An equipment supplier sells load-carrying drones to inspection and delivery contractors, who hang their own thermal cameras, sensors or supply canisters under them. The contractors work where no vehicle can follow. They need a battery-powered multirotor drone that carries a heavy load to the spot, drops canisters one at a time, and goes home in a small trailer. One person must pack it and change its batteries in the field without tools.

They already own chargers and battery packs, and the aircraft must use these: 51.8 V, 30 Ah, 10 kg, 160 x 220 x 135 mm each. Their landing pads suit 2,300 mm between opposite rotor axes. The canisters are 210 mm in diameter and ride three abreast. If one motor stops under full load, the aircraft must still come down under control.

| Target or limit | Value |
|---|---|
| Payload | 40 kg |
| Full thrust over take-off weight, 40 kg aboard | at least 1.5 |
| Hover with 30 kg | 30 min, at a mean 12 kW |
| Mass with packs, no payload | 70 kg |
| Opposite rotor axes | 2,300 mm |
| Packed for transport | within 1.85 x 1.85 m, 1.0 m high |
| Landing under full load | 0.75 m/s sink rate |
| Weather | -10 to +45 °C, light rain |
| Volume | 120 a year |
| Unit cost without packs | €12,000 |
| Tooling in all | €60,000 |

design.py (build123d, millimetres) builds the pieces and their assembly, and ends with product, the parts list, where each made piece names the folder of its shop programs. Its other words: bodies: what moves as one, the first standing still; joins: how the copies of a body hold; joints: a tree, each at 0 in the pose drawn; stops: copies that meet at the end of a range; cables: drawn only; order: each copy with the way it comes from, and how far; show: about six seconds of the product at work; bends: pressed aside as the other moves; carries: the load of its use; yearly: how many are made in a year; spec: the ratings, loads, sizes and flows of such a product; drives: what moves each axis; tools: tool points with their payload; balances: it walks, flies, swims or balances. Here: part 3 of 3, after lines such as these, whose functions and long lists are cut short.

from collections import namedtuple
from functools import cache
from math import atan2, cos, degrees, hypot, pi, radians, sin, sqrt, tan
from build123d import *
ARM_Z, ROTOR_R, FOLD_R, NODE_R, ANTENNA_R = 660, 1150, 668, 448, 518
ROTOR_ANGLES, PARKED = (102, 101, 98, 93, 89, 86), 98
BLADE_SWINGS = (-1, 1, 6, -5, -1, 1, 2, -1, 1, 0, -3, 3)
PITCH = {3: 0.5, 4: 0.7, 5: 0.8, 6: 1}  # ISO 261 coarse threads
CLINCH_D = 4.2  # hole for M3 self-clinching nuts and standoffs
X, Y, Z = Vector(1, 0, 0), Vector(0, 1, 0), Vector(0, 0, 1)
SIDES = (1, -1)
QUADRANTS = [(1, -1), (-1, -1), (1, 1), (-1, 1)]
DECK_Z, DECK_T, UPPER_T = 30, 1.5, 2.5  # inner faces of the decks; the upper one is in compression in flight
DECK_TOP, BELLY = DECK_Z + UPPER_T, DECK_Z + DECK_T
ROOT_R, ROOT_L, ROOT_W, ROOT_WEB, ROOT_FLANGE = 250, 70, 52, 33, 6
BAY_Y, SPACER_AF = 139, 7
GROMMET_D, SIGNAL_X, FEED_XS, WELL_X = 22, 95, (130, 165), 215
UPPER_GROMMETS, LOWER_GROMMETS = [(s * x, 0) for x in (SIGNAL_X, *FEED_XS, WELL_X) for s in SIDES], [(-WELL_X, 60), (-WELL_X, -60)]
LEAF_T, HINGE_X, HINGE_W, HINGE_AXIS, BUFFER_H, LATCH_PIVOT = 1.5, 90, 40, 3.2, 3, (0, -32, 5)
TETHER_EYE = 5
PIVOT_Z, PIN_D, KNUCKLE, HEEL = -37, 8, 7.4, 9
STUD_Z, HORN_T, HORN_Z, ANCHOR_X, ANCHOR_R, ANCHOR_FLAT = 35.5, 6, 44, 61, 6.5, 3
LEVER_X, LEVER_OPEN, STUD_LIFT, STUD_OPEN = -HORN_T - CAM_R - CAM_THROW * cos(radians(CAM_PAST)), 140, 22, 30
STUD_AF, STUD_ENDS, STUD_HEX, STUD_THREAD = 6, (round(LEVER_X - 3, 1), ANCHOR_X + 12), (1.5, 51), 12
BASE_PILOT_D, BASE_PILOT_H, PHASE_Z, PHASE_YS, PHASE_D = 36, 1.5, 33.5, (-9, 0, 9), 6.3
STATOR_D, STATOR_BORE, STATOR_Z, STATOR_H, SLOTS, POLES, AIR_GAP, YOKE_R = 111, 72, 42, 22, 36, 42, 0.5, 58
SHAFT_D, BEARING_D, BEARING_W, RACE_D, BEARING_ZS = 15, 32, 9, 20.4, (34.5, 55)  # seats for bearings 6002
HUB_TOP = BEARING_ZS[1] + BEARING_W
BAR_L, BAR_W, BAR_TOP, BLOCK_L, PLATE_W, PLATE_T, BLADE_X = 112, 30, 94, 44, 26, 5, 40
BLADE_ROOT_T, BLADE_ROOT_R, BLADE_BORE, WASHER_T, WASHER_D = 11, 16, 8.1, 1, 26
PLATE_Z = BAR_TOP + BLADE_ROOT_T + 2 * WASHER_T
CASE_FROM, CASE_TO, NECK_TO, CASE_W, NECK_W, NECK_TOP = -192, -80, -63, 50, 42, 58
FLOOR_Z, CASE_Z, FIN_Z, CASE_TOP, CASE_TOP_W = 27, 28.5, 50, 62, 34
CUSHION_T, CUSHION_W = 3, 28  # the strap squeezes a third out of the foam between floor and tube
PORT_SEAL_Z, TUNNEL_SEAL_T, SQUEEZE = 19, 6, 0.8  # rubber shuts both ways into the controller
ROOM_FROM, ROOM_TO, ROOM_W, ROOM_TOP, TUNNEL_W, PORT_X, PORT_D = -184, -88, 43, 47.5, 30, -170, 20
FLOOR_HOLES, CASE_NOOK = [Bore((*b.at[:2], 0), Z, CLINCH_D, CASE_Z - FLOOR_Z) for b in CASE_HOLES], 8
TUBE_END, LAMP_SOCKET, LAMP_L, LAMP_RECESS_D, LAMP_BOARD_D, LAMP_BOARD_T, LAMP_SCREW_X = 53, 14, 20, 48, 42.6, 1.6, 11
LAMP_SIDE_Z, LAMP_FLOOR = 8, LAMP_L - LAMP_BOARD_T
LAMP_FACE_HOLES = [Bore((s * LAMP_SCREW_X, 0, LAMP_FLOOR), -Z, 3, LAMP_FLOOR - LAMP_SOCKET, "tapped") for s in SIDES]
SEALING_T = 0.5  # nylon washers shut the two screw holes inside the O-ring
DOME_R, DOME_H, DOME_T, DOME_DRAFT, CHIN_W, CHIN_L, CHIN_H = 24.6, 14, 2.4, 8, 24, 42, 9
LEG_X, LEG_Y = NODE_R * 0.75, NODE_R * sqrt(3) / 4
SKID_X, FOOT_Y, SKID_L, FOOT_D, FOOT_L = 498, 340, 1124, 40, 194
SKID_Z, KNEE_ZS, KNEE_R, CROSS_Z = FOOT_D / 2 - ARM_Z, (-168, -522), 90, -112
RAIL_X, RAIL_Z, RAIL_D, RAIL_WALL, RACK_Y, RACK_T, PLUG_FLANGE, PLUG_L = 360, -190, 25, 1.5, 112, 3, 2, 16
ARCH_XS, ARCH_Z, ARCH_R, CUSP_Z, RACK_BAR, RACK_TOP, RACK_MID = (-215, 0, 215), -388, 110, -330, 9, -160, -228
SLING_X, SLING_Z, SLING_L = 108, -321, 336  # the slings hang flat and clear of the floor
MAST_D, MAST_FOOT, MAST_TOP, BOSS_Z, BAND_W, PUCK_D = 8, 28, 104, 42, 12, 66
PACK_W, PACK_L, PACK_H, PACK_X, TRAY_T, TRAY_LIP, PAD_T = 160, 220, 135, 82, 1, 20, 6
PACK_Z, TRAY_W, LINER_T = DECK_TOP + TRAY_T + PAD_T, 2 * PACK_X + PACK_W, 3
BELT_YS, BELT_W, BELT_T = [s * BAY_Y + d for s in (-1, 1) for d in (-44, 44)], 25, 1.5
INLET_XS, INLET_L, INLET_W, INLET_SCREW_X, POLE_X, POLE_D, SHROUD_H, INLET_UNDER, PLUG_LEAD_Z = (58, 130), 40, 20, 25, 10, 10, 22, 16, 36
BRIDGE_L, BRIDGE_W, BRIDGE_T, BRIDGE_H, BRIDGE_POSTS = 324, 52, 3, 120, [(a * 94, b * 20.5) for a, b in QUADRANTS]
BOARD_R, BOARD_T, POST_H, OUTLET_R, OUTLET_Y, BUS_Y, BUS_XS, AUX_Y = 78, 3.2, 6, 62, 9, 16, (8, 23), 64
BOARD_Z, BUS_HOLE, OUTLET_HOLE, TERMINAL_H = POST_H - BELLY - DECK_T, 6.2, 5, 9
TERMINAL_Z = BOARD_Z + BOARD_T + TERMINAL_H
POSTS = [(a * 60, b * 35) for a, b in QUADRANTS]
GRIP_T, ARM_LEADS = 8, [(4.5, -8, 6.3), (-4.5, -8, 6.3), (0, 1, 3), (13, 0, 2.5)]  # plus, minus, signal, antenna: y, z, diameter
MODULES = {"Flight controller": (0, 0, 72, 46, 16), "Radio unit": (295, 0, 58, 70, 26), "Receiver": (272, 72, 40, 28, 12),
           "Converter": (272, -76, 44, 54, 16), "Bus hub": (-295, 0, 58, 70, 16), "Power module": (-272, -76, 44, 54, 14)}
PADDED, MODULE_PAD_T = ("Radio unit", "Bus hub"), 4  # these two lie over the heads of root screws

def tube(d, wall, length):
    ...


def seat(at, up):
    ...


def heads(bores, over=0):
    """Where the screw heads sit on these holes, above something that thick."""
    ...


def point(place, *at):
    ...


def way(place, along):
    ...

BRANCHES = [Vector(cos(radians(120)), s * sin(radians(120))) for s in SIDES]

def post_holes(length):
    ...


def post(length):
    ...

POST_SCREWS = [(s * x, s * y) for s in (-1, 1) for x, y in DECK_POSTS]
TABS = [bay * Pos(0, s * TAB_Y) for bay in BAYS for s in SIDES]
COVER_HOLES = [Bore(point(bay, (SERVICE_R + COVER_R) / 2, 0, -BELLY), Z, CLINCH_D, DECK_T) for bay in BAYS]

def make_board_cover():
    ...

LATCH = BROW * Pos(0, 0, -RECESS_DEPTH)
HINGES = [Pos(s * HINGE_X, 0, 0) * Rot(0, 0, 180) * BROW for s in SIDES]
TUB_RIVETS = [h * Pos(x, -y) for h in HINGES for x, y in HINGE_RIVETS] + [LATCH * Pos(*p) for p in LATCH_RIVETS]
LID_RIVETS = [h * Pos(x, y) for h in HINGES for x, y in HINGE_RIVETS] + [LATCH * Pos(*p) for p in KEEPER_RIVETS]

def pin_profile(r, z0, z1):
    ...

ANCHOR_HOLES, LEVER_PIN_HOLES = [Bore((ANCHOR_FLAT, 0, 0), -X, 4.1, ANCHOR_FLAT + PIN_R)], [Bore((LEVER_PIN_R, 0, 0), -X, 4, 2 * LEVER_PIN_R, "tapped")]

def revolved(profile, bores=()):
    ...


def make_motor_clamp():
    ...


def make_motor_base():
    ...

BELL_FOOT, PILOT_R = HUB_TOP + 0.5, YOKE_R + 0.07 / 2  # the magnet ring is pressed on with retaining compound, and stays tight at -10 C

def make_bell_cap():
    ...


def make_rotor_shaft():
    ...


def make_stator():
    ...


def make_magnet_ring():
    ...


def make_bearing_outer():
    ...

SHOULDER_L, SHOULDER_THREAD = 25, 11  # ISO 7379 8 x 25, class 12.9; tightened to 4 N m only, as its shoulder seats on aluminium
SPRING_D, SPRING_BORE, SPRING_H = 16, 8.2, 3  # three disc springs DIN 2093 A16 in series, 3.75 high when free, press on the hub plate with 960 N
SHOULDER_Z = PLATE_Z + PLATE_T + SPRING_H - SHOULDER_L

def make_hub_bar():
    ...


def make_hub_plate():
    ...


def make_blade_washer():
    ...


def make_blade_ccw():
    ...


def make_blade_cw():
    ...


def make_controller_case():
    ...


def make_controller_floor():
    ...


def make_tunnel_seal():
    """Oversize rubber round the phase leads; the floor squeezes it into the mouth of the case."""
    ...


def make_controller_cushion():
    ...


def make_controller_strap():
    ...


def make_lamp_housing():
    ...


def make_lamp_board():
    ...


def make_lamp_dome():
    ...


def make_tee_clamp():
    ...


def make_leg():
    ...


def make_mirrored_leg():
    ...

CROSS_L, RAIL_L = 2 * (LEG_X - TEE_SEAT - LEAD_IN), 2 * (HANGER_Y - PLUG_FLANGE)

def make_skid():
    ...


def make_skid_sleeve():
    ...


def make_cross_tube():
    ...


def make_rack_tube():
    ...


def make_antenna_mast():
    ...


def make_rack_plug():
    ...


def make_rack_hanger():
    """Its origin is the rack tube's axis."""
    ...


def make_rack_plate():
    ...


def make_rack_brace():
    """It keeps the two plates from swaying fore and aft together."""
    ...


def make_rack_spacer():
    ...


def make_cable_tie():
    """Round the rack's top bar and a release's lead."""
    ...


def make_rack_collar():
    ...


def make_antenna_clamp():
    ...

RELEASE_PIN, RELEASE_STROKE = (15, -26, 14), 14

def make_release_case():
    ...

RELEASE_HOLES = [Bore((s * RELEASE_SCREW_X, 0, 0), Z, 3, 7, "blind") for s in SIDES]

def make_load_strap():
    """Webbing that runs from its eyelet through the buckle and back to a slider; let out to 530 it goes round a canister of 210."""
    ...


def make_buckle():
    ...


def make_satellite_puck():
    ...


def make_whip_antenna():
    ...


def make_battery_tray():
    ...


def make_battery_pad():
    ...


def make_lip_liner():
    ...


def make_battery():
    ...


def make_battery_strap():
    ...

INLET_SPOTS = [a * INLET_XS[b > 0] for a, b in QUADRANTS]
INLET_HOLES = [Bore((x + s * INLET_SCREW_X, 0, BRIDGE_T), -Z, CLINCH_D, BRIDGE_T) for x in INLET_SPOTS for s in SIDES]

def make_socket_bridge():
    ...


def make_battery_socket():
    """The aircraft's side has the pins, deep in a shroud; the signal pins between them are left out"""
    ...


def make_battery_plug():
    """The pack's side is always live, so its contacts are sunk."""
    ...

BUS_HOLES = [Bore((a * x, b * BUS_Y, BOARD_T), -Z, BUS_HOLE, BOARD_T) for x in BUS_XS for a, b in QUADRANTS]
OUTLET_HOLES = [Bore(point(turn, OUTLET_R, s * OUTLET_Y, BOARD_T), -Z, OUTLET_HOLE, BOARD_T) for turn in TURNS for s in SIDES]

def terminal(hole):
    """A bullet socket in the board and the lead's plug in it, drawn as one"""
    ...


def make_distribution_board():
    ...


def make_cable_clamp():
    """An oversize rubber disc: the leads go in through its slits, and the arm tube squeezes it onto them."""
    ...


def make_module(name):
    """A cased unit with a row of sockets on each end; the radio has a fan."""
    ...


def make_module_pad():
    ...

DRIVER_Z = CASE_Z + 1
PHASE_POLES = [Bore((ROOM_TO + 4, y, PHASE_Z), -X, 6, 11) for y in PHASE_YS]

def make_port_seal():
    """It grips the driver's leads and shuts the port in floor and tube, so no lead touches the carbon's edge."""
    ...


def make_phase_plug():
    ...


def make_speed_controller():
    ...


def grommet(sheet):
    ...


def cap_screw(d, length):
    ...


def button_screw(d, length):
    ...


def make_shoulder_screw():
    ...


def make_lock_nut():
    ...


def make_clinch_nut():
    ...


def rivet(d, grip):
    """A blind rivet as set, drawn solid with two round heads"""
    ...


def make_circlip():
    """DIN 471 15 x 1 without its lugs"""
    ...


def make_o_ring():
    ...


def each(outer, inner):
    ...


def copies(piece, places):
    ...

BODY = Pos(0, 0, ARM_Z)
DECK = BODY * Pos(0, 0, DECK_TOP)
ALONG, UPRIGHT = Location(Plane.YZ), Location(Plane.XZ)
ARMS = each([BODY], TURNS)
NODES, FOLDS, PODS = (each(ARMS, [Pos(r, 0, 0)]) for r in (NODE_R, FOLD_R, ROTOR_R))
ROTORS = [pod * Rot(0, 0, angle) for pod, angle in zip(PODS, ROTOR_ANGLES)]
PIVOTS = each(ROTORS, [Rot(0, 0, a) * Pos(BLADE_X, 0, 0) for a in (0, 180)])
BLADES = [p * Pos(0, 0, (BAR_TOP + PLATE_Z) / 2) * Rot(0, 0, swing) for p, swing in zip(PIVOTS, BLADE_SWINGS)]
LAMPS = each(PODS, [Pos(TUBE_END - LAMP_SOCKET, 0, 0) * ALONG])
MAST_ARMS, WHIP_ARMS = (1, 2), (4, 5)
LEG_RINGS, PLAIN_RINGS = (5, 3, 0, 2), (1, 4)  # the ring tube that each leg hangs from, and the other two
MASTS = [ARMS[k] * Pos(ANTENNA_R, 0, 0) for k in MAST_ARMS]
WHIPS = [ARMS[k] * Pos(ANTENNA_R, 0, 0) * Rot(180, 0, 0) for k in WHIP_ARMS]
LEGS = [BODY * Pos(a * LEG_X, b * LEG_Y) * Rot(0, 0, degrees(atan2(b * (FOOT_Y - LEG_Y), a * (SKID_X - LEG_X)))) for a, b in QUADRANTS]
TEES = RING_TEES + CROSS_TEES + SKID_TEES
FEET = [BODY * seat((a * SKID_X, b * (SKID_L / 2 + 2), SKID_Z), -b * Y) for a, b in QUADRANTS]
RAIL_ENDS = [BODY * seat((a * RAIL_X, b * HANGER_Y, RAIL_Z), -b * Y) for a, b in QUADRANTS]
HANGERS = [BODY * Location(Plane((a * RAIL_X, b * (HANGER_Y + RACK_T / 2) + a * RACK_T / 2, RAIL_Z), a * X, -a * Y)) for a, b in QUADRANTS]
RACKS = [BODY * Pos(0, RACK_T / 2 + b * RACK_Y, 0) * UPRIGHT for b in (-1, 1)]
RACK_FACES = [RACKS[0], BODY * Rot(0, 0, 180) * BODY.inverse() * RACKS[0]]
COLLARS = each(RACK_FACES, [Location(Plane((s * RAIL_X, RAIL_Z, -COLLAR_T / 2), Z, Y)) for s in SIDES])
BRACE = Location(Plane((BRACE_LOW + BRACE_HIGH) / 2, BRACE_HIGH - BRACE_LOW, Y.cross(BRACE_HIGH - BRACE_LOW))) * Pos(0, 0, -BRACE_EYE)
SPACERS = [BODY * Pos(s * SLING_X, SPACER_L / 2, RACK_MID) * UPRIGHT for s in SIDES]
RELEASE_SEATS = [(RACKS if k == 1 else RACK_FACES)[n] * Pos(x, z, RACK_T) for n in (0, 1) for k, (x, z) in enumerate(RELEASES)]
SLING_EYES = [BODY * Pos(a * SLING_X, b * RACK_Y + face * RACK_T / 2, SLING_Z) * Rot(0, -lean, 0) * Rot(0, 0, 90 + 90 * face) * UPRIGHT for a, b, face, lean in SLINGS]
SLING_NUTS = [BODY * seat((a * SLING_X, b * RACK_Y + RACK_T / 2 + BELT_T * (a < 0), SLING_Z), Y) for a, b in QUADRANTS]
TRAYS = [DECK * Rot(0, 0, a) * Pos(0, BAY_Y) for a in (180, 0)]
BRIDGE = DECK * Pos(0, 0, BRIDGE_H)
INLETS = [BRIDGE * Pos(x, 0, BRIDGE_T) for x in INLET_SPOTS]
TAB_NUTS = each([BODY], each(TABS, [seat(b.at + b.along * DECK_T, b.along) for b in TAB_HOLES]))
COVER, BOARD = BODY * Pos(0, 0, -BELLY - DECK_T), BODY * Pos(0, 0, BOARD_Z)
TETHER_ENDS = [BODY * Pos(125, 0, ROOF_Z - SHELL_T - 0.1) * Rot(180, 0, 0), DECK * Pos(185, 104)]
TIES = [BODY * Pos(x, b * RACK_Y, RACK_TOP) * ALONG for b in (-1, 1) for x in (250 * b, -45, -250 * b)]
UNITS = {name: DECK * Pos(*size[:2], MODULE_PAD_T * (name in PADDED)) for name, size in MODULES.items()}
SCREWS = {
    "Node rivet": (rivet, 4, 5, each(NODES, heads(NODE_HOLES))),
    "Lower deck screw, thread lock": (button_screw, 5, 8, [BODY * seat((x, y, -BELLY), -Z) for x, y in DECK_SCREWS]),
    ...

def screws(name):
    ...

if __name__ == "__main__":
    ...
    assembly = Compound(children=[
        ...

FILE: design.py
        *copies(make_motor_clamp(), PODS),  # Motor clamp
        *copies(make_motor_base(), PODS),  # Motor base
        *copies(make_stator(), each(PODS, [Pos(0, 0, STATOR_Z)])),  # Motor stator
        *copies(make_bearing_outer(), each(PODS, [Pos(0, 0, z) for z in BEARING_ZS])),  # Bearing outer ring
        *copies(tube(RACE_D, (RACE_D - SHAFT_D) / 2, BEARING_W), each(PODS, [Pos(0, 0, z) for z in BEARING_ZS])),  # Bearing inner ring
        *copies(tube(20, 2.4, BELL_FOOT - HUB_TOP), each(PODS, [Pos(0, 0, HUB_TOP)])),  # Wave washer
        *copies(make_circlip(), each(PODS, [Pos(0, 0, BEARING_ZS[0] - 1)])),  # Circlip
        *copies(make_rotor_shaft(), ROTORS),  # Rotor shaft
        *copies(make_magnet_ring(), ROTORS),  # Magnet rotor
        *copies(make_bell_cap(), ROTORS),  # Bell cap
        *copies(make_hub_bar(), ROTORS),  # Hub bar
        *copies(make_hub_plate(), each(ROTORS, [Pos(0, 0, PLATE_Z)])),  # Hub plate
        *copies(make_blade_washer(), each(PIVOTS, [Pos(0, 0, z) for z in (BAR_TOP, PLATE_Z - WASHER_T)])),  # Blade washer
        *copies(tube(SPRING_D, (SPRING_D - SPRING_BORE) / 2, SPRING_H), each(PIVOTS, [Pos(0, 0, PLATE_Z + PLATE_T)])),  # Disc spring washer
        *copies(make_shoulder_screw(), each(PIVOTS, [Pos(0, 0, SHOULDER_Z + SHOULDER_L)])),  # Shoulder screw
        *copies(make_blade_cw(), [b for n, b in enumerate(BLADES) if n % 4 < 2]),  # Propeller blade CW
        *copies(make_blade_ccw(), [b for n, b in enumerate(BLADES) if n % 4 > 1]),  # Propeller blade CCW
        *copies(make_controller_case(), PODS),  # Controller case

        *copies(make_speed_controller(), PODS),  # Speed controller
        *copies(make_controller_floor(), each(PODS, [Pos(0, 0, FLOOR_Z)])),  # Controller floor
        *copies(make_controller_cushion(), each(PODS, [Pos(0, 0, FLOOR_Z - CUSHION_T)])),  # Controller cushion
        *copies(make_clinch_nut(), each(PODS, [seat((*b.at[:2], FLOOR_Z), -Z) for b in FLOOR_HOLES])),  # Floor nut
        *copies(make_port_seal(), each(PODS, [Pos(PORT_X, 0)])),  # Port seal
        *copies(make_tunnel_seal(), each(PODS, [Pos(NECK_TO - TUNNEL_SEAL_T, 0) * ALONG])),  # Tunnel seal
        *copies(make_phase_plug(), each(PODS, heads(PHASE_POLES))),  # Phase plug
        *copies(make_controller_strap(), PODS),  # Controller strap
        *copies(make_lamp_housing(), LAMPS),  # Lamp housing
        *copies(make_lamp_board(), each(LAMPS, [Pos(0, 0, LAMP_FLOOR)])),  # Lamp board
        *copies(make_o_ring(), each(LAMPS, [Pos(0, 0, LAMP_L - LAMP_BOARD_T / 2)])),  # Lamp O-ring
        *copies(make_lamp_dome(), each(LAMPS, [Pos(0, 0, LAMP_L)])),  # Lamp dome
        *copies(tube(7, 1.9, SEALING_T), each(LAMPS, heads(LAMP_FACE_HOLES, LAMP_BOARD_T + DOME_T))),  # Dome washer
        *copies(make_antenna_clamp(), MASTS + WHIPS),  # Antenna clamp
        *copies(make_antenna_mast(), each(MASTS, [Pos(0, 0, MAST_FOOT)])),  # Antenna mast
        *copies(make_satellite_puck(), each(MASTS, [Pos(0, 0, MAST_TOP)])),  # Satellite puck
        *copies(make_whip_antenna(), each(WHIPS, [Pos(0, 0, BOSS_Z)])),  # Whip antenna
        *copies(make_tee_clamp(), TEES),  # Tee clamp
        *copies(make_leg(), LEGS[1:3]),  # Leg
        *copies(make_mirrored_leg(), LEGS[::3]),  # Mirrored leg
        *copies(make_cross_tube(), [BODY * Location(Plane((-CROSS_L / 2, -s * LEG_Y, CROSS_Z), s * Y, X)) for s in SIDES]),  # Cross tube
        *copies(make_skid(), [BODY * Location(Plane((s * SKID_X, SKID_L / 2, SKID_Z), s * X, -Y)) for s in SIDES]),  # Skid
        *copies(make_skid_sleeve(), FEET[:2]),  # Black skid sleeve
        *copies(make_skid_sleeve(), FEET[2:]),  # Red skid sleeve
        *copies(make_rack_hanger(), HANGERS),  # Rack hanger
        *copies(make_rack_tube(), [BODY * Pos(s * RAIL_X, RAIL_L / 2, RAIL_Z) * UPRIGHT for s in SIDES]),  # Rack tube
        *copies(make_rack_plug(), RAIL_ENDS),  # Rack plug
        *copies(make_rack_plate(), RACKS),  # Rack plate
        *copies(make_rack_collar(), COLLARS),  # Rack collar
        *copies(make_rack_spacer(), SPACERS),  # Rack spacer
        *copies(make_rack_brace(), [BODY * Rot(0, 0, a) * BRACE for a in (0, 180)]),  # Rack brace
        *copies(make_cable_tie(), TIES),  # Cable tie
        *copies(make_release_case(), RELEASE_SEATS),  # Release case
        *copies(revolved(pin_profile(2, -12, 8)), each(RELEASE_SEATS, [Pos(*RELEASE_PIN) * ALONG])),  # Release bolt
        *copies(make_load_strap(), SLING_EYES),  # Load strap
        *copies(make_buckle(), each(SLING_EYES, [Pos(0, -SLING_L, BELT_T)])),  # Buckle
        *copies(make_lock_nut(), SLING_NUTS),  # Lock nut
        *copies(make_battery_tray(), TRAYS),  # Battery tray
        *copies(make_battery_pad(), each(TRAYS, [Pos(0, 0, TRAY_T)])),  # Battery pad
        *copies(make_lip_liner(), each(TRAYS, [Rot(0, 0, a) * Pos(0, -PACK_L / 2) * UPRIGHT for a in (0, 180)])),  # Lip liner
        *copies(make_battery(), [BODY * Pos(a * PACK_X, b * BAY_Y, PACK_Z) for a, b in QUADRANTS]),  # Battery
        *copies(make_battery_strap(), [BODY * Pos(0, y, DECK_Z) for y in BELT_YS]),  # Battery strap
        *copies(post(BRIDGE_H), [DECK * Pos(x, y) for x, y in BRIDGE_POSTS]),  # Bridge post
        BRIDGE * make_socket_bridge(),  # Socket bridge-1
        *copies(make_battery_socket(), INLETS),  # Power socket
        *copies(make_battery_plug(), INLETS),  # Power plug
        BOARD * make_distribution_board(),  # Distribution board-1
        *copies(terminal(BUS_HOLE), each([BOARD], heads(BUS_HOLES))),  # Inlet terminal
        *copies(terminal(OUTLET_HOLE), each([BOARD], heads(OUTLET_HOLES))),  # Arm terminal
        COVER * make_board_cover(),  # Board cover-1
        *copies(make_clinch_nut(), [BODY * Pos(b.at + Z * DECK_T) for b in COVER_HOLES]),  # Cover nut
        *copies(tube(CLINCH_D, (CLINCH_D - 3) / 2, POST_H), [COVER * Pos(x, y) for x, y in POSTS]),  # Board post
        *copies(make_clinch_nut(), TAB_NUTS),  # Tab nut
        *copies(make_clinch_nut(), [BRIDGE * seat((*b.at[:2], 0), -Z) for b in INLET_HOLES]),  # Deck nut
        *copies(make_cable_clamp(), each(ARMS, [Pos(ROOT_R, 0, 0) * ALONG])),  # Cable clamp
        *copies(grommet(UPPER_T), [BODY * Pos(*p, DECK_Z) for p in UPPER_GROMMETS]),  # Grommet
        *copies(grommet(DECK_T), [BODY * Pos(*p, -BELLY) for p in LOWER_GROMMETS]),  # Belly grommet
        *copies(make_module_pad(), [DECK * Rot(0, 0, a) * Pos(*MODULES[PADDED[0]][:2]) for a in (0, 180)]),  # Module pad
        UNITS["Flight controller"] * make_module("Flight controller"),  # Flight controller-1
        UNITS["Radio unit"] * make_module("Radio unit"),  # Radio unit-1
        UNITS["Receiver"] * make_module("Receiver"),  # Receiver-1
        UNITS["Converter"] * make_module("Converter"),  # Converter-1
        UNITS["Bus hub"] * make_module("Bus hub"),  # Bus hub-1
        UNITS["Power module"] * make_module("Power module"),  # Power module-1
        *screws("Node rivet"),  # Node rivet
        *screws("Lower deck screw, thread lock"),  # Lower deck screw, thread lock
        *screws("Upper deck screw, thread lock"),  # Upper deck screw, thread lock
        *screws("Tray screw, thread lock"),  # Tray screw, thread lock
        *screws("Canopy screw"),  # Canopy screw
        *screws("Board screw"),  # Board screw
        *screws("Socket screw"),  # Socket screw
        *screws("Inner pinch screw"),  # Inner pinch screw
        *screws("Outer pinch screw"),  # Outer pinch screw
        *screws("Inner fold rivet"),  # Inner fold rivet
        *screws("Outer fold rivet"),  # Outer fold rivet
        *screws("Pivot screw"),  # Pivot screw
        *screws("Pod pinch screw"),  # Pod pinch screw
        *screws("Pod locating screw"),  # Pod locating screw
        *screws("Motor screw"),  # Motor screw
        *screws("Hub screw"),  # Hub screw
        *screws("Floor screw"),  # Floor screw
        *screws("Strap screw"),  # Strap screw
        *screws("Lamp screw"),  # Lamp screw
        *screws("Dome screw"),  # Dome screw
        *screws("Antenna screw"),  # Antenna screw
        *screws("Tee screw"),  # Tee screw
        *screws("Rack screw"),  # Rack screw
        *screws("Collar pinch screw"),  # Collar pinch screw
        *screws("Collar screw"),  # Collar screw
        *screws("Release screw"),  # Release screw
        *screws("Clip screw"),  # Clip screw
        *screws("Cover screw"),  # Cover screw
        *screws("Spacer screw"),  # Spacer screw
        *screws("Sling screw"),  # Sling screw
        *screws("Post screw, thread lock"),  # Post screw, thread lock
        *screws("Bridge screw"),  # Bridge screw
        *screws("Bracket screw"),  # Bracket screw
        *screws("Balance screw"),  # Balance screw
        *screws("Tee rivet"),  # Tee rivet
        *screws("Leg rivet"),  # Leg rivet
        *screws("Brace rivet"),  # Brace rivet
    ])


# ---- The product
SIX, FOUR = range(6), range(4)


def of(name, k=0, count=1):
    """The copies of a piece in set k, where each set has count of them."""
    return [f"{name}-{k * count + n + 1}" for n in range(count)]


def one(name, k=0):
    return of(name, k)[0]


def blade_name(n):
    return one("Propeller blade CW" if n % 4 < 2 else "Propeller blade CCW", n // 4 * 2 + n % 2)


def ring_name(k):
    return one("Ring tube", LEG_RINGS.index(k)) if k in LEG_RINGS else one("Plain ring tube", PLAIN_RINGS.index(k))


def leg_name(q):
    return one("Leg" if q in (1, 2) else "Mirrored leg", q // 2)


def thread(male, d, start, end):
    return {"male": male, "d": d, "pitch": PITCH[d], "from": Vector(start), "to": Vector(end)}


def threads(bores):
    return [thread(False, b.d, b.at, Vector(b.at) + b.along * b.depth) for b in bores]


ALLOY, SHEET, CASTING, STAINLESS = "aluminium 6061-T6", "aluminium 5052-H32", "aluminium A356", "stainless steel 303"
BLACK, BRIGHT, CARBON, RED = "#1c1c1f anodised", "#d4d6d9 stainless steel", "#35373c plastic", "#e50a24 plastic"
MADE = [  # material, finish, pieces
    (ALLOY, BLACK, ["Root socket", "Inner fold half", "Outer fold half", "Lock lever", "Motor clamp", "Motor base", "Bell cap", "Hub bar",
                    "Hub plate", "Controller case", "Lamp housing", "Antenna clamp", "Antenna mast", "Leg", "Mirrored leg",
                    "Rack plug", "Rack collar", "Rack spacer", "Nut strip"]),
    (ALLOY, BLACK, ["Upper deck", "Socket bridge", "Rack plate", "Rack hanger"]),
    (SHEET, BLACK, ["Lower deck", "Board cover", "Battery tray", "Controller floor", "Controller strap", "Canopy bracket", "Rack brace"]),
    (CASTING, "#35373c paint", ["Corner node"]), (CASTING, "#1c1c1f paint", ["Tee clamp"]),
    (STAINLESS, BRIGHT, ["Anchor pin", "Lever pin", "Pivot pin", "Lock stud", "Rotor shaft"]),
    ("phosphor bronze", "bronze", ["Pivot bush"]), ("acetal (POM)", "black plastic", ["Blade washer"]), ("PA12", "black plastic", ["Lever clip"]),
    ("ASA", RED, ["Canopy tub", "Canopy lid"]),
    ("PC", "clear", ["Lamp dome"]), ("foam", "black foam", ["Lid seal", "Battery pad", "Lip liner", "Controller cushion", "Module pad"]),
    ("rubber EPDM", "black rubber", ["Cable clamp", "Tunnel seal"]),
    ("FR4", "white plastic", ["Lamp board"]), ("FR4", "green plastic", ["Distribution board"])]
MOTOR, BEARING = "frameless outrunner motor 111 x 22, 36 slots 42 poles, N42SH magnets, 95 rpm/V, 52 V 3200 W, sensorless, 8 mm2 leads", "BEARING 6002"
PROPELLER = "folding propeller blade 41 x 13.5 inch, carbon-filled nylon, metal bush in the eye, in balanced pairs"
HINGE_UNIT, LATCH_UNIT, RELEASE_UNIT = "stainless torque hinge 40, 1.5 N m, with 90 degree stop", "stainless spring draw latch 60", "servo load release 12 V with potentiometer"
BOUGHT = {  # what is ordered, material, finish, grams
    "Ring tube": ("roll-wrapped carbon fibre tube 30 x 27 x 367, drilled", "carbon fibre", CARBON, 76),
    "Plain ring tube": ("roll-wrapped carbon fibre tube 30 x 27 x 367", "carbon fibre", CARBON, 76),
    "Skid": ("roll-wrapped carbon fibre tube 30 x 27 x 1124, drilled", "carbon fibre", CARBON, 233),
    "Cross tube": ("roll-wrapped carbon fibre tube 30 x 27 x 635, drilled", "carbon fibre", CARBON, 131),
    "Rack tube": ("roll-wrapped carbon fibre tube 25 x 22 x 342", "carbon fibre", CARBON, 58),
    "Propeller blade CW": (PROPELLER + ", clockwise", "carbon fibre", "#4a5260 plastic", 170),
    "Propeller blade CCW": (PROPELLER + ", anticlockwise", "carbon fibre", "#4a5260 plastic", 170),
    "Inner arm tube": ("roll-wrapped carbon fibre tube 50 x 46 x 410, drilled", "carbon fibre", CARBON, 191),
    "Outer arm tube": ("roll-wrapped carbon fibre tube 50 x 46 x 527, drilled", "carbon fibre", CARBON, 245),
    "Motor stator": (MOTOR, "steel", "copper", 735), "Magnet rotor": (MOTOR, "steel", BLACK, 272),
    "Speed controller": ("potted sensorless motor driver 14S 52 V, 150 A continuous, 250 A peak, settable current limit, 12 V lamp output, flying leads",
                         "aluminium", "#20402c plastic", 130),
    "Wave washer": ("stainless bearing preload wave washer 15 x 20", "stainless steel", BRIGHT, 0.4),
    "Circlip": ("stainless circlip DIN 471 15 x 1", "stainless steel", BRIGHT, 0.8),
    "Shoulder screw": ("shoulder screw ISO 7379 8 x 25, M6, class 12.9, zinc flake, f9 after coating, thread lock", "steel", "zinc steel", 17),
    "Tub hinge leaf": (HINGE_UNIT, "stainless steel", BRIGHT, 15), "Lid hinge leaf": (HINGE_UNIT, "stainless steel", BRIGHT, 14),
    "Latch base": (LATCH_UNIT, "stainless steel", "chrome", 8), "Latch lever": (LATCH_UNIT, "stainless steel", "chrome", 15),
    "Latch keeper": ("stainless keeper plate for a draw latch", "stainless steel", "chrome", 7),
    "Satellite puck": ("GNSS antenna with compass, CAN, 5 V", "ASA", "white plastic", 45),
    "Whip antenna": ("whip antenna 2.4 GHz", "ASA", "black plastic", 16),
    "Release case": (RELEASE_UNIT, "aluminium", BLACK, 85), "Release bolt": (RELEASE_UNIT, "stainless steel", BRIGHT, 2),
    "Load strap": ("polyester webbing strap 16 mm with eyelet and slider, 340 to 580 long", "fabric", "black fabric", 18),
    "Buckle": ("stainless strap buckle 17 mm", "stainless steel", BRIGHT, 7),
    "Battery": ("lithium polymer battery 14S 51.8 V 30 Ah with protection circuit, fuse, thermistor, CAN gauge and lifting loop", "plastic", "#2b3440 plastic", 10000),
    "Battery strap": ("polyester webbing strap 25 mm with cam buckle", "fabric", "black fabric", 40),
    "Power socket": ("anti-spark panel socket with shrouded pins, 2 poles 200 A and 4 signal pins, keyed", "PA6", "#e0a21a plastic", 48),
    "Power plug": ("anti-spark plug with sunk contacts, 2 poles 200 A and 4 signal pins, keyed", "PA6", "#e0a21a plastic", 44),
    "Phase plug": ("insulated gold bullet plug 6 mm, 150 A", "brass", "black plastic", 3),
    "Port seal": ("EPDM multi-hole sealing insert for a 20 hole, 2 x 6.3 and 2 x 3", "rubber EPDM", "black rubber", 2.5),
    "Inlet terminal": ("gold bullet connector 8 mm 200 A, board socket and plug, opposite genders for plus and minus", "brass", "brass", 7),
    "Arm terminal": ("gold bullet connector 6 mm 150 A, board socket and plug, opposite genders for plus and minus", "brass", "brass", 5),
    "Disc spring washer": ("three spring steel disc springs DIN 2093 A16, 16 x 8.2 x 0.9, zinc flake, in series", "steel", "zinc steel", 3.1),
    "Lock spring washer": ("four stainless disc springs 10 x 4.2 x 0.6, in series", "stainless steel", BRIGHT, 1.2),
    "Deck post": ("aluminium hexagon spacer M4 x 60, 7 across flats", "aluminium", "aluminium", 6),
    "Bridge post": ("aluminium hexagon spacer M4 x 120, 7 across flats", "aluminium", "aluminium", 13),
    "Tether anchor": ("adhesive-bonded eye pad 24 x 24", "ABS", "black plastic", 2),
    "Cable tie": ("nylon cable tie 2.5 mm, UV stable", "PA6", "black plastic", 0.2),
    "Grommet": ("EPDM rubber grommet for a 22 hole in 2.5 sheet", "rubber EPDM", "black rubber", 2),
    "Belly grommet": ("EPDM rubber grommet for a 22 hole in 1.5 sheet", "rubber EPDM", "black rubber", 2),
    "Flight controller": ("flight controller with IMU and barometer, 5 V", "aluminium", "dark grey paint", 90),
    "Radio unit": ("data and video radio 2.4 GHz with fan, 12 V", "aluminium", BLACK, 120),
    "Receiver": ("remote control receiver 2.4 GHz, 5 V", "ABS", "black plastic", 15),
    "Converter": ("DC converter 52 V to 12 V 10 A, input 100 V at most", "aluminium", BLACK, 60),
    "Bus hub": ("CAN bus and servo hub, 12 V, with a 5 V 3 A output", "ABS", "black plastic", 55),
    "Power module": ("power management module 52 V to 5 V 5 A with voltage sensor, input 100 V at most", "aluminium", BLACK, 45)}
pieces = {name: {"folder": name.lower().replace(" ", "_"), "material": material, "finish": finish} for material, finish, names in MADE for name in names}
pieces |= {f"{colour} skid sleeve": {"folder": "skid_sleeve", "material": "rubber EPDM", "finish": finish}
           for colour, finish in (("Black", "#2c2e33 rubber"), ("Red", "#e8284e rubber"))}
pieces |= {name: dict(zip(("bought", "material", "finish", "grams"), row)) for name, row in BOUGHT.items()}
STANDARDS = {cap_screw: "ISO4762 M", button_screw: "ISO7380 M", rivet: "RIVET "}
pieces |= {name: {"bought": f"{STANDARDS[head]}{d}x{length}", "material": "stainless steel", "finish": BRIGHT}
           for name, (head, d, length, _) in SCREWS.items()}
pieces |= {name: {"bought": size, "material": "stainless steel", "finish": BRIGHT} for name, size in (
    ("Bearing outer ring", BEARING), ("Bearing inner ring", BEARING), ("Tub rivet", "RIVET 3x4"), ("Lid rivet", "RIVET 3x4"), ("Lock nut", "ISO10511 M4"),
    ("Stud nut", "ISO10511 M4"), ("Floor nut", "CLINCH M3"), ("Tab nut", "CLINCH M3"), ("Deck nut", "CLINCH M3"), ("Cover nut", "CLINCH M3"),
    ("Board post", f"STANDOFF M3x{POST_H}"))}
pieces["Lamp O-ring"] = {"bought": "ORING 44x2", "material": "silicone", "finish": "white rubber"}
pieces["Dome washer"] = {"bought": "NYLON M3", "material": "PA6", "finish": "white plastic"}
pieces["Lid buffer"] = {"bought": "FOOT 10x3", "material": "rubber EPDM"}
pieces["Circlip"]["flexible"] = pieces["Lever clip"]["flexible"] = True
pieces["Shoulder screw"]["threads"] = [thread(True, 6, (0, 0, -SHOULDER_L), (0, 0, -SHOULDER_L - SHOULDER_THREAD))]
pieces["Release case"]["threads"] = threads(RELEASE_HOLES)
pieces["Deck post"]["threads"], pieces["Bridge post"]["threads"] = threads(post_holes(2 * DECK_Z)), threads(post_holes(BRIDGE_H))
pieces["Lever pin"]["threads"] = threads(LEVER_PIN_HOLES)  # the stud goes in with high-strength thread lock
pieces["Lock stud"]["threads"] = [thread(True, 4, (0, 0, z + s * STUD_THREAD), (0, 0, z)) for s, z in zip(SIDES, STUD_ENDS)]

bodies = {"frame": ["Lower deck-1"], "lid": ["Canopy lid-1", "Latch keeper-1", "Tether anchor-1", *of("Lid hinge leaf", 0, 2), *of("Lid rivet", 0, 6)], "latch": ["Latch lever-1"]}
joints = [{"name": "latch", "type": "hinge", "on": "frame", "moves": "latch", "at": point(BODY * LATCH, *LATCH_PIVOT), "axis": X, "range": [0, 70],
           "holds_by": ["Latch lever-1", "Latch keeper-1"]},
          {"name": "lid", "type": "hinge", "on": "frame", "moves": "lid", "at": point(BODY * HINGES[0], 0, 0, HINGE_AXIS), "axis": -X, "range": [0, 90],
           "after": {"latch": 70}, "holds_by": ["Lid hinge leaf-1", "Tub hinge leaf-1"]}]
stops = [{"joint": "lid", "at": 90, "between": ["Lid hinge leaf-1", "Lid buffer-1"]}]
joins = [["Lid seal-1", "Canopy tub-1", "glue"], *[[one(name), "Upper deck-1", "glue"] for name in MODULES if name not in PADDED]]  # foam tape
joins += [[one("Module pad", n), c, "glue"] for n, name in enumerate(PADDED) for c in ("Upper deck-1", one(name))]
joins += [["Tether anchor-1", "Canopy lid-1", "glue"], ["Tether anchor-2", "Upper deck-1", "glue"], *[[one("Cable tie", k), one("Rack plate", k // 3), "tie"] for k in SIX]]
joins += [[c, one(host), how] for name, count, host, how in (
    ("Cover nut", 6, "Lower deck", "press"), ("Board post", 4, "Board cover", "press"), ("Deck nut", 8, "Socket bridge", "press"),
    ("Inlet terminal", 8, "Distribution board", "solder"), ("Arm terminal", 12, "Distribution board", "solder")) for c in of(name, 0, count)]
joins += [[c, one(host, k), "press"]
          for name, count, host, hosts in (("Tab nut", 3, "Canopy bracket", 12), ("Floor nut", 4, "Controller floor", 6), ("Phase plug", 3, "Speed controller", 6))
          for k in range(hosts) for c in of(name, k, count)]  # a phase plug holds by its sprung contact
drives = []
for k in SIX:
    arm, stud, lever, rotor, fold, release = (f"{name} {k + 1}" for name in ("arm", "stud", "lever", "rotor", "fold", "release"))
    bodies[arm] = [c for name, count in (
        ("Outer arm tube", 1), ("Outer fold half", 1), ("Pivot bush", 2), ("Outer pinch screw", 2), ("Outer fold rivet", 2), ("Motor clamp", 1),
        ("Pod pinch screw", 2), ("Pod locating screw", 4), ("Motor screw", 4), ("Motor base", 1), ("Motor stator", 1), ("Bearing outer ring", 2),
        ("Controller case", 1), ("Speed controller", 1), ("Controller floor", 1), ("Controller strap", 1), ("Floor screw", 4), ("Strap screw", 4),
        ("Lamp housing", 1), ("Lamp board", 1), ("Lamp O-ring", 1), ("Lamp dome", 1), ("Lamp screw", 2), ("Dome screw", 2), ("Dome washer", 2),
        ("Nut strip", 2), ("Controller cushion", 1), ("Floor nut", 4), ("Port seal", 1), ("Tunnel seal", 1), ("Phase plug", 3)) for c in of(name, k, count)]
    for body, names in ((stud, ("Lock stud", "Anchor pin", "Lever pin", "Lock spring washer", "Stud nut")), (lever, ("Lock lever", "Lever clip", "Clip screw")),
                        (release, ("Release bolt",))):
        bodies[body] = [one(name, k) for name in names]
    bodies[rotor] = [c for name, count in (
        ("Bell cap", 1), ("Magnet rotor", 1), ("Rotor shaft", 1), ("Bearing inner ring", 2), ("Wave washer", 1), ("Circlip", 1), ("Hub bar", 1),
        ("Hub screw", 4), ("Balance screw", 2), ("Hub plate", 1), ("Blade washer", 4), ("Disc spring washer", 2), ("Shoulder screw", 2)) for c in of(name, k, count)]
    across = way(FOLDS[k], Y)
    joints += [
        {"name": fold, "type": "hinge", "on": "frame", "moves": arm, "at": point(FOLDS[k], 0, 0, PIVOT_Z), "axis": across, "range": [0, 90],
         "after": {lever: LEVER_OPEN, stud: STUD_LIFT}, "holds_by": [one("Lock lever", k), one("Inner fold half", k)]},
        # shut, stud and lever are held by the hooks, the sprung eccentric past centre and the clip; only when open are they held by hand
        {"name": stud, "type": "hinge", "on": arm, "moves": stud, "at": point(FOLDS[k], ANCHOR_X, 0, STUD_Z), "axis": across, "range": [0, STUD_OPEN],
         "after": {lever: LEVER_OPEN}, "holds_by": "hand"},
        {"name": lever, "type": "hinge", "on": stud, "moves": lever, "at": point(FOLDS[k], LEVER_X, 0, STUD_Z), "axis": -across, "range": [0, LEVER_OPEN], "holds_by": "hand"},
        {"name": rotor, "type": "hinge", "on": arm, "moves": rotor, "at": point(PODS[k], 0, 0, BEARING_ZS[1]), "axis": Z},
        {"name": release, "type": "slide", "on": "frame", "moves": release, "at": point(RELEASE_SEATS[k], *RELEASE_PIN), "axis": way(RELEASE_SEATS[k], -X),
         "range": [0, RELEASE_STROKE]}]
    stops += [{"joint": fold, "at": angle, "between": [one("Outer fold half", k), one("Inner fold half", k)]} for angle in (0, 90)]
    drives += [{"joint": rotor, "by": [one("Motor stator", k), one("Magnet rotor", k)], "rated": 8.5, "peak": 15, "speed": 3800 * 6, "brake": False},
               {"joint": release, "by": [one("Release case", k), one("Release bolt", k)], "rated": 40, "peak": 80, "speed": 30, "brake": False}]
    for n in (2 * k, 2 * k + 1):
        bodies[f"blade {n + 1}"] = [blade_name(n)]
        joints.append({"name": f"blade {n + 1}", "type": "hinge", "on": rotor, "moves": f"blade {n + 1}", "at": BLADES[n].position, "axis": Z,
                       "range": [-90 - BLADE_SWINGS[n], 90 - BLADE_SWINGS[n]], "holds_by": [one("Blade washer", 2 * n + 1), blade_name(n)]})
        joins += [[one("Pivot bush", n), one("Outer fold half", k), "press"], [one("Bearing outer ring", n), one("Motor base", k), "press"],
                  [one("Nut strip", n), one("Outer arm tube", k), "glue"]]
    joins += [[one(a, k), one(b, k), how] for a, b, how in (
        ("Cable clamp", "Inner arm tube", "press"), ("Inner arm tube", "Corner node", "glue"), ("Inner arm tube", "Root socket", "glue"),
        ("Inner fold half", "Inner arm tube", "clamp"), ("Outer fold half", "Outer arm tube", "clamp"), ("Motor clamp", "Outer arm tube", "clamp"),
        ("Controller strap", "Outer arm tube", "clamp"), ("Motor stator", "Motor base", "glue"), ("Magnet rotor", "Bell cap", "press"),
        ("Rotor shaft", "Bell cap", "press"), ("Circlip", "Rotor shaft", "snap"), ("Speed controller", "Controller case", "glue"),
        ("Controller cushion", "Controller floor", "glue"), ("Port seal", "Controller floor", "press"), ("Tunnel seal", "Controller case", "glue"))]
    joins += [[ring_name(k), one("Corner node", n % 6), "glue"] for n in (k, k + 1)]
for q in FOUR:  # a power plug holds by its sprung contacts, and a battery strap by its cam buckle
    joins += [[one("Tee clamp", q), one("Ring tube", q), "clamp"], [one("Tee clamp", q + 4), one("Cross tube", q // 2), "clamp"],
              [one("Tee clamp", q + 8), one("Skid", q % 2), "clamp"], *[[one("Tee clamp", q + n), leg_name(q), "clamp"] for n in (0, 4, 8)],
              [one("Red skid sleeve" if q > 1 else "Black skid sleeve", q % 2), one("Skid", q % 2), "glue"], [one("Rack plug", q), one("Rack tube", q % 2), "glue"],
              [one("Rack collar", q), one("Rack tube", (q + q // 2) % 2), "clamp"], [one("Power plug", q), one("Power socket", q), "press"],
              [one("Lip liner", q), one("Battery tray", q // 2), "glue"],
              [one("Antenna clamp", q), one("Inner arm tube", (MAST_ARMS + WHIP_ARMS)[q]), "clamp"],
              *[[one("Battery strap", q), c, "tie"] for c in ("Upper deck-1", *of("Battery", q // 2, 2))]]
for n in (0, 1):
    joins += [[one("Antenna mast", n), one("Antenna clamp", n), "glue"], [one("Satellite puck", n), one("Antenna mast", n), "glue"],
              [one("Whip antenna", n), one("Antenna clamp", n + 2), "glue"], [one("Battery pad", n), one("Battery tray", n), "glue"],
              [one("Lid buffer", n), one("Tub hinge leaf", n), "glue"]]


# ---- Order of assembly
def put(names, side=None, travel=0):
    return {"put": [names] if isinstance(names, str) else names} | ({"from": side, "travel": travel} if travel else {})


def group(name, steps, side, travel):
    return [{"group": name, "steps": steps}, put("@" + name, side, travel)]


def drive_in(name, k=0, count=None):
    """One step for each direction from which the screws of set k go in."""
    _, _, length, places = SCREWS[name]
    count, steps = count or len(places), {}
    for copy, place in zip(of(name, k, count), places[k * count:]):
        steps.setdefault(tuple(round(v, 5) for v in way(place, Z)), []).append(copy)
    return [put(names, side, length + 2) for side, names in steps.items()]


def half_ring(first):
    steps = [put(one("Corner node", first))]
    for k in (first, (first + 1) % 6, (first + 2) % 6):
        on = way(NODES[k], BRANCHES[0])
        steps.append(put(ring_name(k), on, 50))
        if k in LEG_RINGS:
            steps += [put(one("Tee clamp", LEG_RINGS.index(k)), on, 230), put(one("Corner node", (k + 1) % 6), on, 50)]
    return steps


def outer_arm(k):
    out, across = way(ARMS[k], X), way(ARMS[k], Y)
    bell = [put(one("Bell cap", k)), put(one("Rotor shaft", k), Z, 50), put(one("Magnet rotor", k), -Z, 40), put(one("Wave washer", k), -Z, 40)]
    motor = [put(one("Motor base", k)), *[put([one("Bearing outer ring", 2 * k + n), one("Bearing inner ring", 2 * k + n)], side, 20) for n, side in enumerate((-Z, Z))],
             put(one("Motor stator", k), Z, 30), *group(f"bell {k + 1}", bell, Z, 40), put(one("Circlip", k), -Z, 10), *drive_in("Balance screw", k, 2)]
    driver = [put(one("Speed controller", k)), put(of("Phase plug", k, 3), out, 15)]
    floor = [put(one("Controller floor", k)), put(of("Floor nut", k, 4), -Z, 10), put(one("Controller cushion", k), -Z, 10)]
    controller = [put(one("Controller case", k)), *group(f"driver {k + 1}", driver, -Z, 30), put(one("Tunnel seal", k), -Z, 25), *group(f"floor {k + 1}", floor, -Z, 10),
                  *drive_in("Floor screw", k, 4), put(one("Port seal", k), -Z, 15)]
    return [put(one("Outer fold half", k)), put(one("Pivot bush", 2 * k), across, 30), put(one("Pivot bush", 2 * k + 1), -across, 30),
            put(one("Anchor pin", k), across, 30), put(one("Lock stud", k), -out, 90), put(one("Lock spring washer", k), out, 15), put(one("Stud nut", k), out, 15),
            put(one("Outer arm tube", k), out, 70), put(of("Nut strip", k, 2), out, 80), *drive_in("Outer pinch screw", k, 2), *drive_in("Outer fold rivet", k, 2),
            put(one("Motor clamp", k), out, 120), *drive_in("Pod locating screw", k, 4), *drive_in("Pod pinch screw", k, 2),
            # motor and controller are plugged together on the bench, and their leads are fed down the tube as they are lowered
            {"group": f"motor {k + 1}", "steps": motor}, {"group": f"controller {k + 1}", "steps": controller}, put([f"@motor {k + 1}", f"@controller {k + 1}"], Z, 30),
            *drive_in("Motor screw", k, 4), put(one("Controller strap", k), -Z, 70), *drive_in("Strap screw", k, 4),
            put(one("Lamp housing", k), out, 30), *drive_in("Lamp screw", k, 2),
            *[put(one(name, k), out, 20) for name in ("Lamp board", "Lamp O-ring", "Lamp dome")], put(of("Dome washer", k, 2), out, 20),
            *drive_in("Dome screw", k, 2)]


order = half_ring(5) + group("left half ring", half_ring(2), -X, 60)
# The root sockets are screwed to the lower deck first; a jig holds it in the ring while the arm tubes are pushed home and bonded.
lower_deck = [put("Lower deck-1"), put(of("Cover nut", 0, 6), Z, 10), put(of("Root socket", 0, 6), Z, 10), *drive_in("Lower deck screw, thread lock"),
              put(of("Deck post", 0, len(POST_SCREWS)), Z, 10), *drive_in("Post screw, thread lock"), put(of("Belly grommet", 0, 2), Z, 20)]
order += [*group("lower deck", lower_deck, -Z, 90), *[put(one("Inner arm tube", k), way(ARMS[k], X), 240) for k in SIX], *drive_in("Node rivet")]
for n in (0, 1):
    order += group(f"leg pair {n + 1}", [put(one("Cross tube", n)), put(one("Tee clamp", 4 + 2 * n), X, 50), put(one("Tee clamp", 5 + 2 * n), -X, 50),
                                         put([leg_name(2 * n), leg_name(2 * n + 1)], -Z, 140), *drive_in("Tee rivet", 2 + n, 2), *drive_in("Leg rivet", 2 + n, 2)], -Z, 60)
    order += [*drive_in("Tee screw", n, 4), *drive_in("Tee rivet", n, 2), *drive_in("Leg rivet", n, 2)]
for n in (0, 1):
    order += group(f"skid {n + 1}", [put(one("Skid", n)), put(one("Tee clamp", 8 + n), -Y, 260), put(one("Tee clamp", 10 + n), Y, 260),
                                     *drive_in("Tee rivet", 8 + n, 1), *drive_in("Tee rivet", 10 + n, 1),
                                     put(one("Black skid sleeve", n), -Y, 200), put(one("Red skid sleeve", n), Y, 200)], -Z, 60)
    order += [step for tee in (8 + n, 10 + n) for step in drive_in("Tee screw", tee, 2) + drive_in("Leg rivet", tee, 1)]
order += [put(one("Antenna clamp", n), way(ARMS[k], X), 160) for n, k in enumerate(MAST_ARMS + WHIP_ARMS)]
order += [*drive_in("Antenna screw"), put(of("Antenna mast", 0, 2), Z, 25), put(of("Satellite puck", 0, 2), Z, 25), put(of("Whip antenna", 0, 2), -Z, 25)]
for k in SIX:
    order += [put(one("Inner fold half", k), way(ARMS[k], X), 70), *drive_in("Inner pinch screw", k, 2), *drive_in("Inner fold rivet", k, 2),
              *group(f"outer arm {k + 1}", outer_arm(k), way(ARMS[k], X), 40), put(one("Pivot pin", k), way(ARMS[k], Y), 40), *drive_in("Pivot screw", k, 1),
              {"group": f"handle {k + 1}", "steps": [put(one("Lock lever", k)), put(one("Lever pin", k), way(ARMS[k], Y), 30),
                                                     put(one("Lever clip", k), -Z, 10), *drive_in("Clip screw", k, 1)]},
              {"put": [f"@handle {k + 1}"], "path": [way(ARMS[k], X * -6.8), Z * 40]},  # the stud is turned into it by its hexagon
              put(one("Cable clamp", k), way(ARMS[k], -X), 20)]
upper_deck = [put("Upper deck-1"), put(of("Grommet", 0, len(UPPER_GROMMETS)), Z, 20), put(of("Bridge post", 0, 4), Z, 10), *drive_in("Bridge screw", 0, 4)]

bridge = [put("Socket bridge-1"), put(of("Deck nut", 0, 8), -Z, 10), put(of("Power socket", 0, 4), Z, 30), *drive_in("Socket screw")]
board = [put("Distribution board-1"), put(of("Inlet terminal", 0, 8) + of("Arm terminal", 0, 12), Z, 10)]
cover = [put("Board cover-1"), put(of("Board post", 0, 4), -Z, 15), *group("board", board, Z, 10), *drive_in("Board screw")]
# The straps are led under the upper deck through the belly's opening, before its cover goes on.
order += [*group("upper deck", upper_deck, Z, 30), *drive_in("Upper deck screw, thread lock"), put(of("Module pad", 0, 2), Z, 10),
          put([*map(one, MODULES), "Tether anchor-2"], Z, 30), put(of("Battery tray", 0, 2), Z, 30), *drive_in("Tray screw, thread lock"),
          put(of("Battery pad", 0, 2) + of("Lip liner", 0, 4), Z, 30),
          *group("bridge", bridge, Z, 30), *drive_in("Bridge screw", 1, 4), put(of("Battery", 0, 4), Z, 150), {"put": of("Battery strap", 0, 4), "in_place": "threaded"},
          *group("cover", cover, -Z, 40), *drive_in("Cover screw"), put(of("Power plug", 0, 4), Z, 30)]
canopy = [put("Canopy tub-1"), put("Lid seal-1", Z, 20), put("Canopy lid-1", Z, 20), put("Latch keeper-1", way(LATCH, Z), 20),
          put(["Latch base-1", "Latch lever-1"], way(LATCH, Z), 20), *[put([one("Tub hinge leaf", n), one("Lid hinge leaf", n)], way(HINGES[n], Z), 20) for n in (0, 1)],
          *[put(one(name, n), way(r, Z), 15) for name, rivets in (("Tub rivet", TUB_RIVETS), ("Lid rivet", LID_RIVETS)) for n, r in enumerate(rivets)],
          put(of("Lid buffer", 0, 2), way(HINGES[0], Z), 25), put("Tether anchor-1", -Z, 20)]
for n, tab in enumerate(TABS):
    canopy += group(f"bracket {n + 1}", [put(one("Canopy bracket", n)), *[put(one("Tab nut", k), way(TAB_NUTS[k], Z), 5) for k in range(3 * n, 3 * n + 3)]], way(tab, -X), 10)
order += [*group("canopy", canopy + drive_in("Canopy screw"), Z, 250), *drive_in("Bracket screw")]
rack = []
for n in (0, 1):
    plate = [put(one("Rack plate", n)), put(of("Rack collar", n, 2), way(RACK_FACES[n], -Z), 20), *drive_in("Collar screw", n, 4)]
    for k in range(3 * n, 3 * n + 3):
        plate += [put([one("Release case", k), one("Release bolt", k)], way(RELEASE_SEATS[k], Z), 20), *drive_in("Release screw", k, 2)]
    rack += group("rear plate", plate, Y, 90) if n else [*plate, put(of("Rack tube", 0, 2), Y, 90), put(of("Rack spacer", 0, 2) + of("Rack brace", 0, 2), Y, 20)]
    rack += drive_in("Brace rivet", n, 4)
rack += [*drive_in("Spacer screw"), *drive_in("Collar pinch screw")]
for k in SIX:
    rack += group(f"sling {k + 1}", [put(one("Buckle", k)), {"put": of("Load strap", k), "in_place": "threaded"}], way(SLING_EYES[k], Z), 20)
rack += [*drive_in("Sling screw"), put(of("Lock nut", 0, 4), Y, 15)]
for n, side in enumerate((-Y, Y)):
    rack += [put(of("Rack plug", n, 2), side, 25), put(of("Rack hanger", n, 2), side, 10), *drive_in("Rack screw", n, 2)]
order += [*group("rack", rack, -Z, 200), *drive_in("Tee screw", 1, 8), {"put": of("Cable tie", 0, 6), "in_place": "tied"}]
order += [put(of("Hub bar", 0, 6), Z, 20), *drive_in("Hub screw"), put(of("Blade washer", 0, 24)[::2], Z, 20), put([blade_name(n) for n in range(12)], Z, 30),
          put(of("Blade washer", 0, 24)[1::2], Z, 20), put(of("Hub plate", 0, 6), Z, 20), put(of("Disc spring washer", 0, 12), Z, 20),
          put(of("Shoulder screw", 0, 12), Z, 35)]


# ---- Harness
def run(body, place, *spots):
    return [[body, point(place, *at), way(place, along)] for at, along in spots]


def cable(d, colour, *runs):
    return {"d": d, "finish": f"{colour} rubber", "through": sum(runs, [])}


# 52 V rail: four 14S 30 Ah packs, each through its 200 A anti-spark plug (the isolator) and 10 mm2 silicone leads to the distribution board;
# about 280 A in hover with 30 kg, 320 A with 40 kg, and 720 A (180 a pack) for seconds at full thrust. A surge diode clamps the rail under 100 V.
# Each pack's gauge sends current, charge and temperature over CAN, through the plug's signal pins to the bus hub.
# Each motor: the 8 mm2 pair potted into its speed controller plugs into the board (53 A in hover with 40 kg, 120 A for seconds);
# three 8 mm2 phase leads on 150 A plugs (78 A in hover), and a signal lead to the flight controller. A braided sleeve covers the leads in the fold.
# Each speed controller is rated 150 A continuous and 250 A peak; its phase current limit is set to 150 A, the motor's peak and the plugs' rating.
# 5 V rail, 5 A: power module on a fused outlet, for flight controller and receiver; the bus hub feeds the flight controller's second 5 V input.
# 12 V rail, 10 A: converter on a fused outlet, for radio, fan and bus hub.
# The bus hub serves the two satellite pucks and the six releases; the radio serves the two whips; each speed controller feeds its lamp with 12 V, 0.12 A.
# There are no brakes, encoders or stop button: the motors are stopped by radio.
def port(name, end, y=0):
    """A socket on that end of a module."""
    x0, y0, length = MODULES[name][:3]
    return x0 + end * length / 2, y0 + y, DECK_TOP + 7 + MODULE_PAD_T * (name in PADDED)


def lead(d, colour, *spots):
    return cable(d, colour, run("frame", BODY, *spots))


def through_fold(k, y, z):
    """Along the inside of an arm from its clamp outward, in waves that give the fold its slack."""
    inner = [(ROOT_R - FOLD_R, 0), (ROOT_R - FOLD_R + GRIP_T, 0), *zip(range(-380, -79, 50), (-6, 15) * 4)]
    outer = [*zip(range(70, 221, 50), (-6, 15) * 2), (265, 0)]
    return [spot for body, waves in (("frame", inner), (f"arm {k + 1}", outer)) for x, lift in waves for spot in run(body, FOLDS[k], ((x, y, z + lift), X))]


def to_antenna(k, up, height):
    return run("frame", ARMS[k], ((ROOT_R - 15, 13, 0), X), ((ANTENNA_R - 70, 13, 0), X), ((ANTENNA_R - 12, 0, up * 13), X),
               ((ANTENNA_R, 0, up * 25), up * Z), ((ANTENNA_R, 0, up * height), up * Z))


def to_root(k, y, z):
    return run("frame", ARMS[k], ((140, y, z), X), ((185, y, z), X))


cables = []
for k in SIX:
    arm, side, row = f"arm {k + 1}", 1 if k in (0, 1, 5) else -1, (0, 1, 1, 0, -1, -1)[k]
    for s, colour in zip(SIDES, ("red", "black")):
        cables.append(cable(ARM_LEADS[0][2], colour, run("frame", ARMS[k], ((OUTLET_R, s * OUTLET_Y, TERMINAL_Z), Z), ((OUTLET_R + 27, s * OUTLET_Y, 10), X)),
                            to_root(k, s * 6, -6), through_fold(k, *ARM_LEADS[s < 0][:2]),
                            run(arm, PODS[k], ((PORT_X - 28, s * 4.5, -8), X), ((PORT_X, s * 4.5, PORT_SEAL_Z), Z), ((PORT_X, s * 4.5, DRIVER_Z), Z))))
    x = side * SIGNAL_X
    start = run("frame", BODY, (port("Flight controller", side, 4 * row), side * X), ((x - side * 12, 4 * row, 45), side * X), ((x, 4 * row, 33), -Z), ((x, 4 * row, 26), -Z),
                *([((x, 4 * row, 0), -Z), ((x, 20 * row, -15), row * Y), ((side * 62, 85 * row, 14), row * Y)] if row else [((x + side * 20, 0, 5), side * X)]))
    cables.append(cable(3, "white", start, to_root(k, 0, 4), through_fold(k, *ARM_LEADS[2][:2]),
                        run(arm, PODS[k], ((PORT_X - 26, 0, 1), X), ((PORT_X - 6, 0, PORT_SEAL_Z), Z), ((PORT_X - 6, 0, DRIVER_Z), Z))))
    cables.append(cable(18, "black", run("frame", FOLDS[k], ((-80, 0, 10), X)), run(arm, FOLDS[k], ((70, 0, -11), X))))
    cables += [cable(PHASE_D, "black", run(arm, PODS[k], ((ROOM_TO + 17, y, PHASE_Z), X), ((NECK_TO, y, PHASE_Z), X), ((-46, y, STATOR_Z - 3), Vector(0.8, 0, 0.6))))
               for y in PHASE_YS]
    cables.append(cable(3, "black", run(arm, PODS[k], ((PORT_X + 6, 0, DRIVER_Z), -Z), ((PORT_X + 6, 0, PORT_SEAL_Z), -Z), ((PORT_X + 26, 0, 0), X),
                                        ((TUBE_END - LAMP_SOCKET + LAMP_FLOOR, 0, 0), X))))
INLET_Z, PACK_TOP = DECK_TOP + BRIDGE_H + BRIDGE_T, PACK_Z + PACK_H
for (a, b), x in zip(QUADRANTS, INLET_SPOTS):
    for s, d, colour in ((1, 7, "red"), (0, 3, "white"), (-1, 7, "black")):
        pole = a * PACK_X + 2 * s * POLE_X
        cables.append(lead(d, colour, ((pole, b * 117, PACK_TOP), Z), ((pole, b * 88, PACK_TOP + 29), -b * Y),
                           ((x + s * POLE_X, b * INLET_W / 2, INLET_Z + PLUG_LEAD_Z), -b * Y)))
    for s, colour in zip(SIDES, ("red", "black")):
        feed, land, z = a * FEED_XS[b > 0], a * BUS_XS[b > 0], 18 - 4 * b
        cables.append(lead(7, colour, ((x + s * POLE_X, 0, INLET_Z - INLET_UNDER), -Z), ((feed, s * 3.7, DECK_TOP + 4), -Z), ((feed, s * 3.7, DECK_Z - 4), -Z),
                           ((feed - a * 30, s * (BUS_Y + 2), -6 - 4 * b), -a * X), ((land + a * 32, s * BUS_Y, z), -a * X), ((land, s * BUS_Y, TERMINAL_Z), -Z)))
    cables.append(lead(2, "white", ((x, 7, INLET_Z - INLET_UNDER), -Z), ((x - 25, 11, 105 + x / 20), -X), ((-170, 11, 105 + x / 20), -X),
                       (port("Bus hub", 1, 10 + x / 40), -X)))
for s, name in zip(SIDES, ("Converter", "Power module")):
    cables.append(lead(4, "red", ((0, s * AUX_Y, BOARD_Z + BOARD_T), Z), ((s * 30, s * AUX_Y, 24), s * X), ((s * (WELL_X - 18), -4, 8), s * X), ((s * WELL_X, -4, 26), Z),
                       ((s * WELL_X, -4, 36), Z), ((s * (WELL_X + 3), -24, 56), -Y), ((s * (WELL_X + 12), -56, 44), -Y), (port(name, -s), s * X)))
cables += [lead(3, "white", (port("Flight controller", s, y), s * X), ((s * 225, y * 1.2, DECK_TOP + 7), s * X), *more, (port(name, -s, at), s * X))
           for s, y, name, at, more in (
    (1, -14, "Radio unit", -17, []), (-1, 14, "Bus hub", 17, []), (1, 14, "Receiver", 0, [((238, 32, DECK_TOP + 7), Y), ((238, 58, DECK_TOP + 7), Y)]),
    (-1, -14, "Power module", 16, [((-237, -30, DECK_TOP + 7), -Y), ((-237, -47, DECK_TOP + 7), -Y)]))]
cables += [lead(3, "red", (port("Converter", -1, 16), -X), ((238, -48, DECK_TOP + 7), Y), (port("Radio unit", -1, -26), X)),
           lead(3, "red", (port("Converter", -1, 9), -X), ((232, -48, 48), Y), ((200, -12, 64), -X), ((-200, -12, 64), -X), (port("Bus hub", 1, -24), -X))]
for k, s, up, name, height in ((1, -1, 1, "Bus hub", MAST_TOP), (2, -1, 1, "Bus hub", MAST_TOP), (4, 1, -1, "Radio unit", MAST_FOOT), (5, 1, -1, "Radio unit", MAST_FOOT)):
    side, y = 1 if k in (1, 5) else -1, 1 + 3 * (k % 2)
    start = run("frame", BODY, (port(name, -s, y), -s * X), ((s * (WELL_X + 14), y, 44), -s * X), ((s * (WELL_X + 3), y, 33), -Z), ((s * (WELL_X + 3), y, 27), -Z),
                ((s * (WELL_X - 10), y, 15), -s * X), ((s * 160, up * 30, 25), -s * X), ((side * 58 + s * 30, up * 32, 25), -s * X), ((side * 58, up * 85, 20), up * Y))
    cables.append(cable(2.5, "black", start, to_root(k, 0, 14), to_antenna(k, up, height)))
for k, place in enumerate(RELEASE_SEATS):
    top, tie = point(BODY.inverse() * place, 0, 22, 14), point(BODY.inverse() * TIES[k], 0, RACK_BAR / 2 + 1, 0)
    (x, y), n = LOWER_GROMMETS[top.Y < 0], k % 3 - 1
    on = X if top.X > tie.X else -X
    toward, well = Vector(0, y).normalized(), (-WELL_X + 2.5 + 2.2 * n, 1 + 2.4 * (y > 0))
    cables.append(lead(2, "black", (port("Bus hub", 1, -14 + 2.4 * k), X), ((well[0] - 14, well[1], 50), X), ((*well, 36), -Z), ((*well, 26), -Z),
                       ((x + 3 * n, y * 0.3, 12), toward), ((x + 3 * n, y, -26), -Z), ((x + 3 * n, y, -38), -Z),
                       (tie - on * 30 + Z * 20, (on - Z).normalized()), (tie, on), (((tie.X + top.X) / 2, top.Y, tie.Z), on),
                       ((top.X * 0.95, top.Y, RAIL_Z), -Z), ((top.X * 0.95, top.Y, top.Z), -Z)))
# The lid's tether is a cord 520 long that goes taut just before the hinges reach their stops; its slack is left out
cables.append(cable(2, "black", run("lid", TETHER_ENDS[0], ((0, 0, TETHER_EYE + 4), Z)), run("frame", DECK, ((177, 60, 145), -Z)),
                    run("frame", TETHER_ENDS[1], ((0, 0, TETHER_EYE + 4), -Z))))


def every(name, value, count=6):
    return {f"{name} {k + 1}": value for k in range(count)}


def spin(turns):
    """Neighbours turn opposite ways, and all end parked so that the blades of folded arms pass each other."""
    return {f"rotor {k + 1}": 360 * turns * (1 if k % 2 else -1) + PARKED - ROTOR_ANGLES[k] for k in SIX}


show = [{"move": spin(2) | {f"blade {n + 1}": -swing for n, swing in enumerate(BLADE_SWINGS)}, "seconds": 1.5, "steady": True},
        {"move": spin(3) | every("release", RELEASE_STROKE), "seconds": 0.75, "steady": True},
        {"move": {"latch": 70} | every("lever", LEVER_OPEN), "seconds": 0.5}, {"move": {"lid": 90} | every("stud", STUD_LIFT), "seconds": 0.8},
        {"move": every("fold", 90), "seconds": 1.2}, {"move": every("fold", 0), "seconds": 1},
        {"move": {"lid": 0} | every("stud", 0), "seconds": 0.6}, {"move": {"latch": 0} | every("lever", 0) | every("release", 0), "seconds": 0.4}]
product = {
    "name": "Hexacopter drone, 2300 mm folding load carrier", "yearly": 120, "pieces": pieces, "bodies": bodies, "joins": joins, "joints": joints, "stops": stops,
    "drives": drives, "cables": cables, "order": order, "balances": True, "bends": [[one("Lever clip", k), one("Lock stud", k)] for k in SIX],
    # the two rack plates share the payload of 40 kg
    "tools": [{"on": one("Rack plate", n), "at": point(rack, 0, ARCH_Z + ARCH_R, RACK_T / 2), "payload_kg": 40 / 2} for n, rack in enumerate(RACKS)],
    "carries": [{"on": of("Rack plate", 0, 2), "newtons": 392}],
    "spec": {"grams": 70000, "volts": 52, "watts": 12000, "run_hours": 0.5, "use": "outdoor", "celsius": [-10, 45]},
    "show": show}
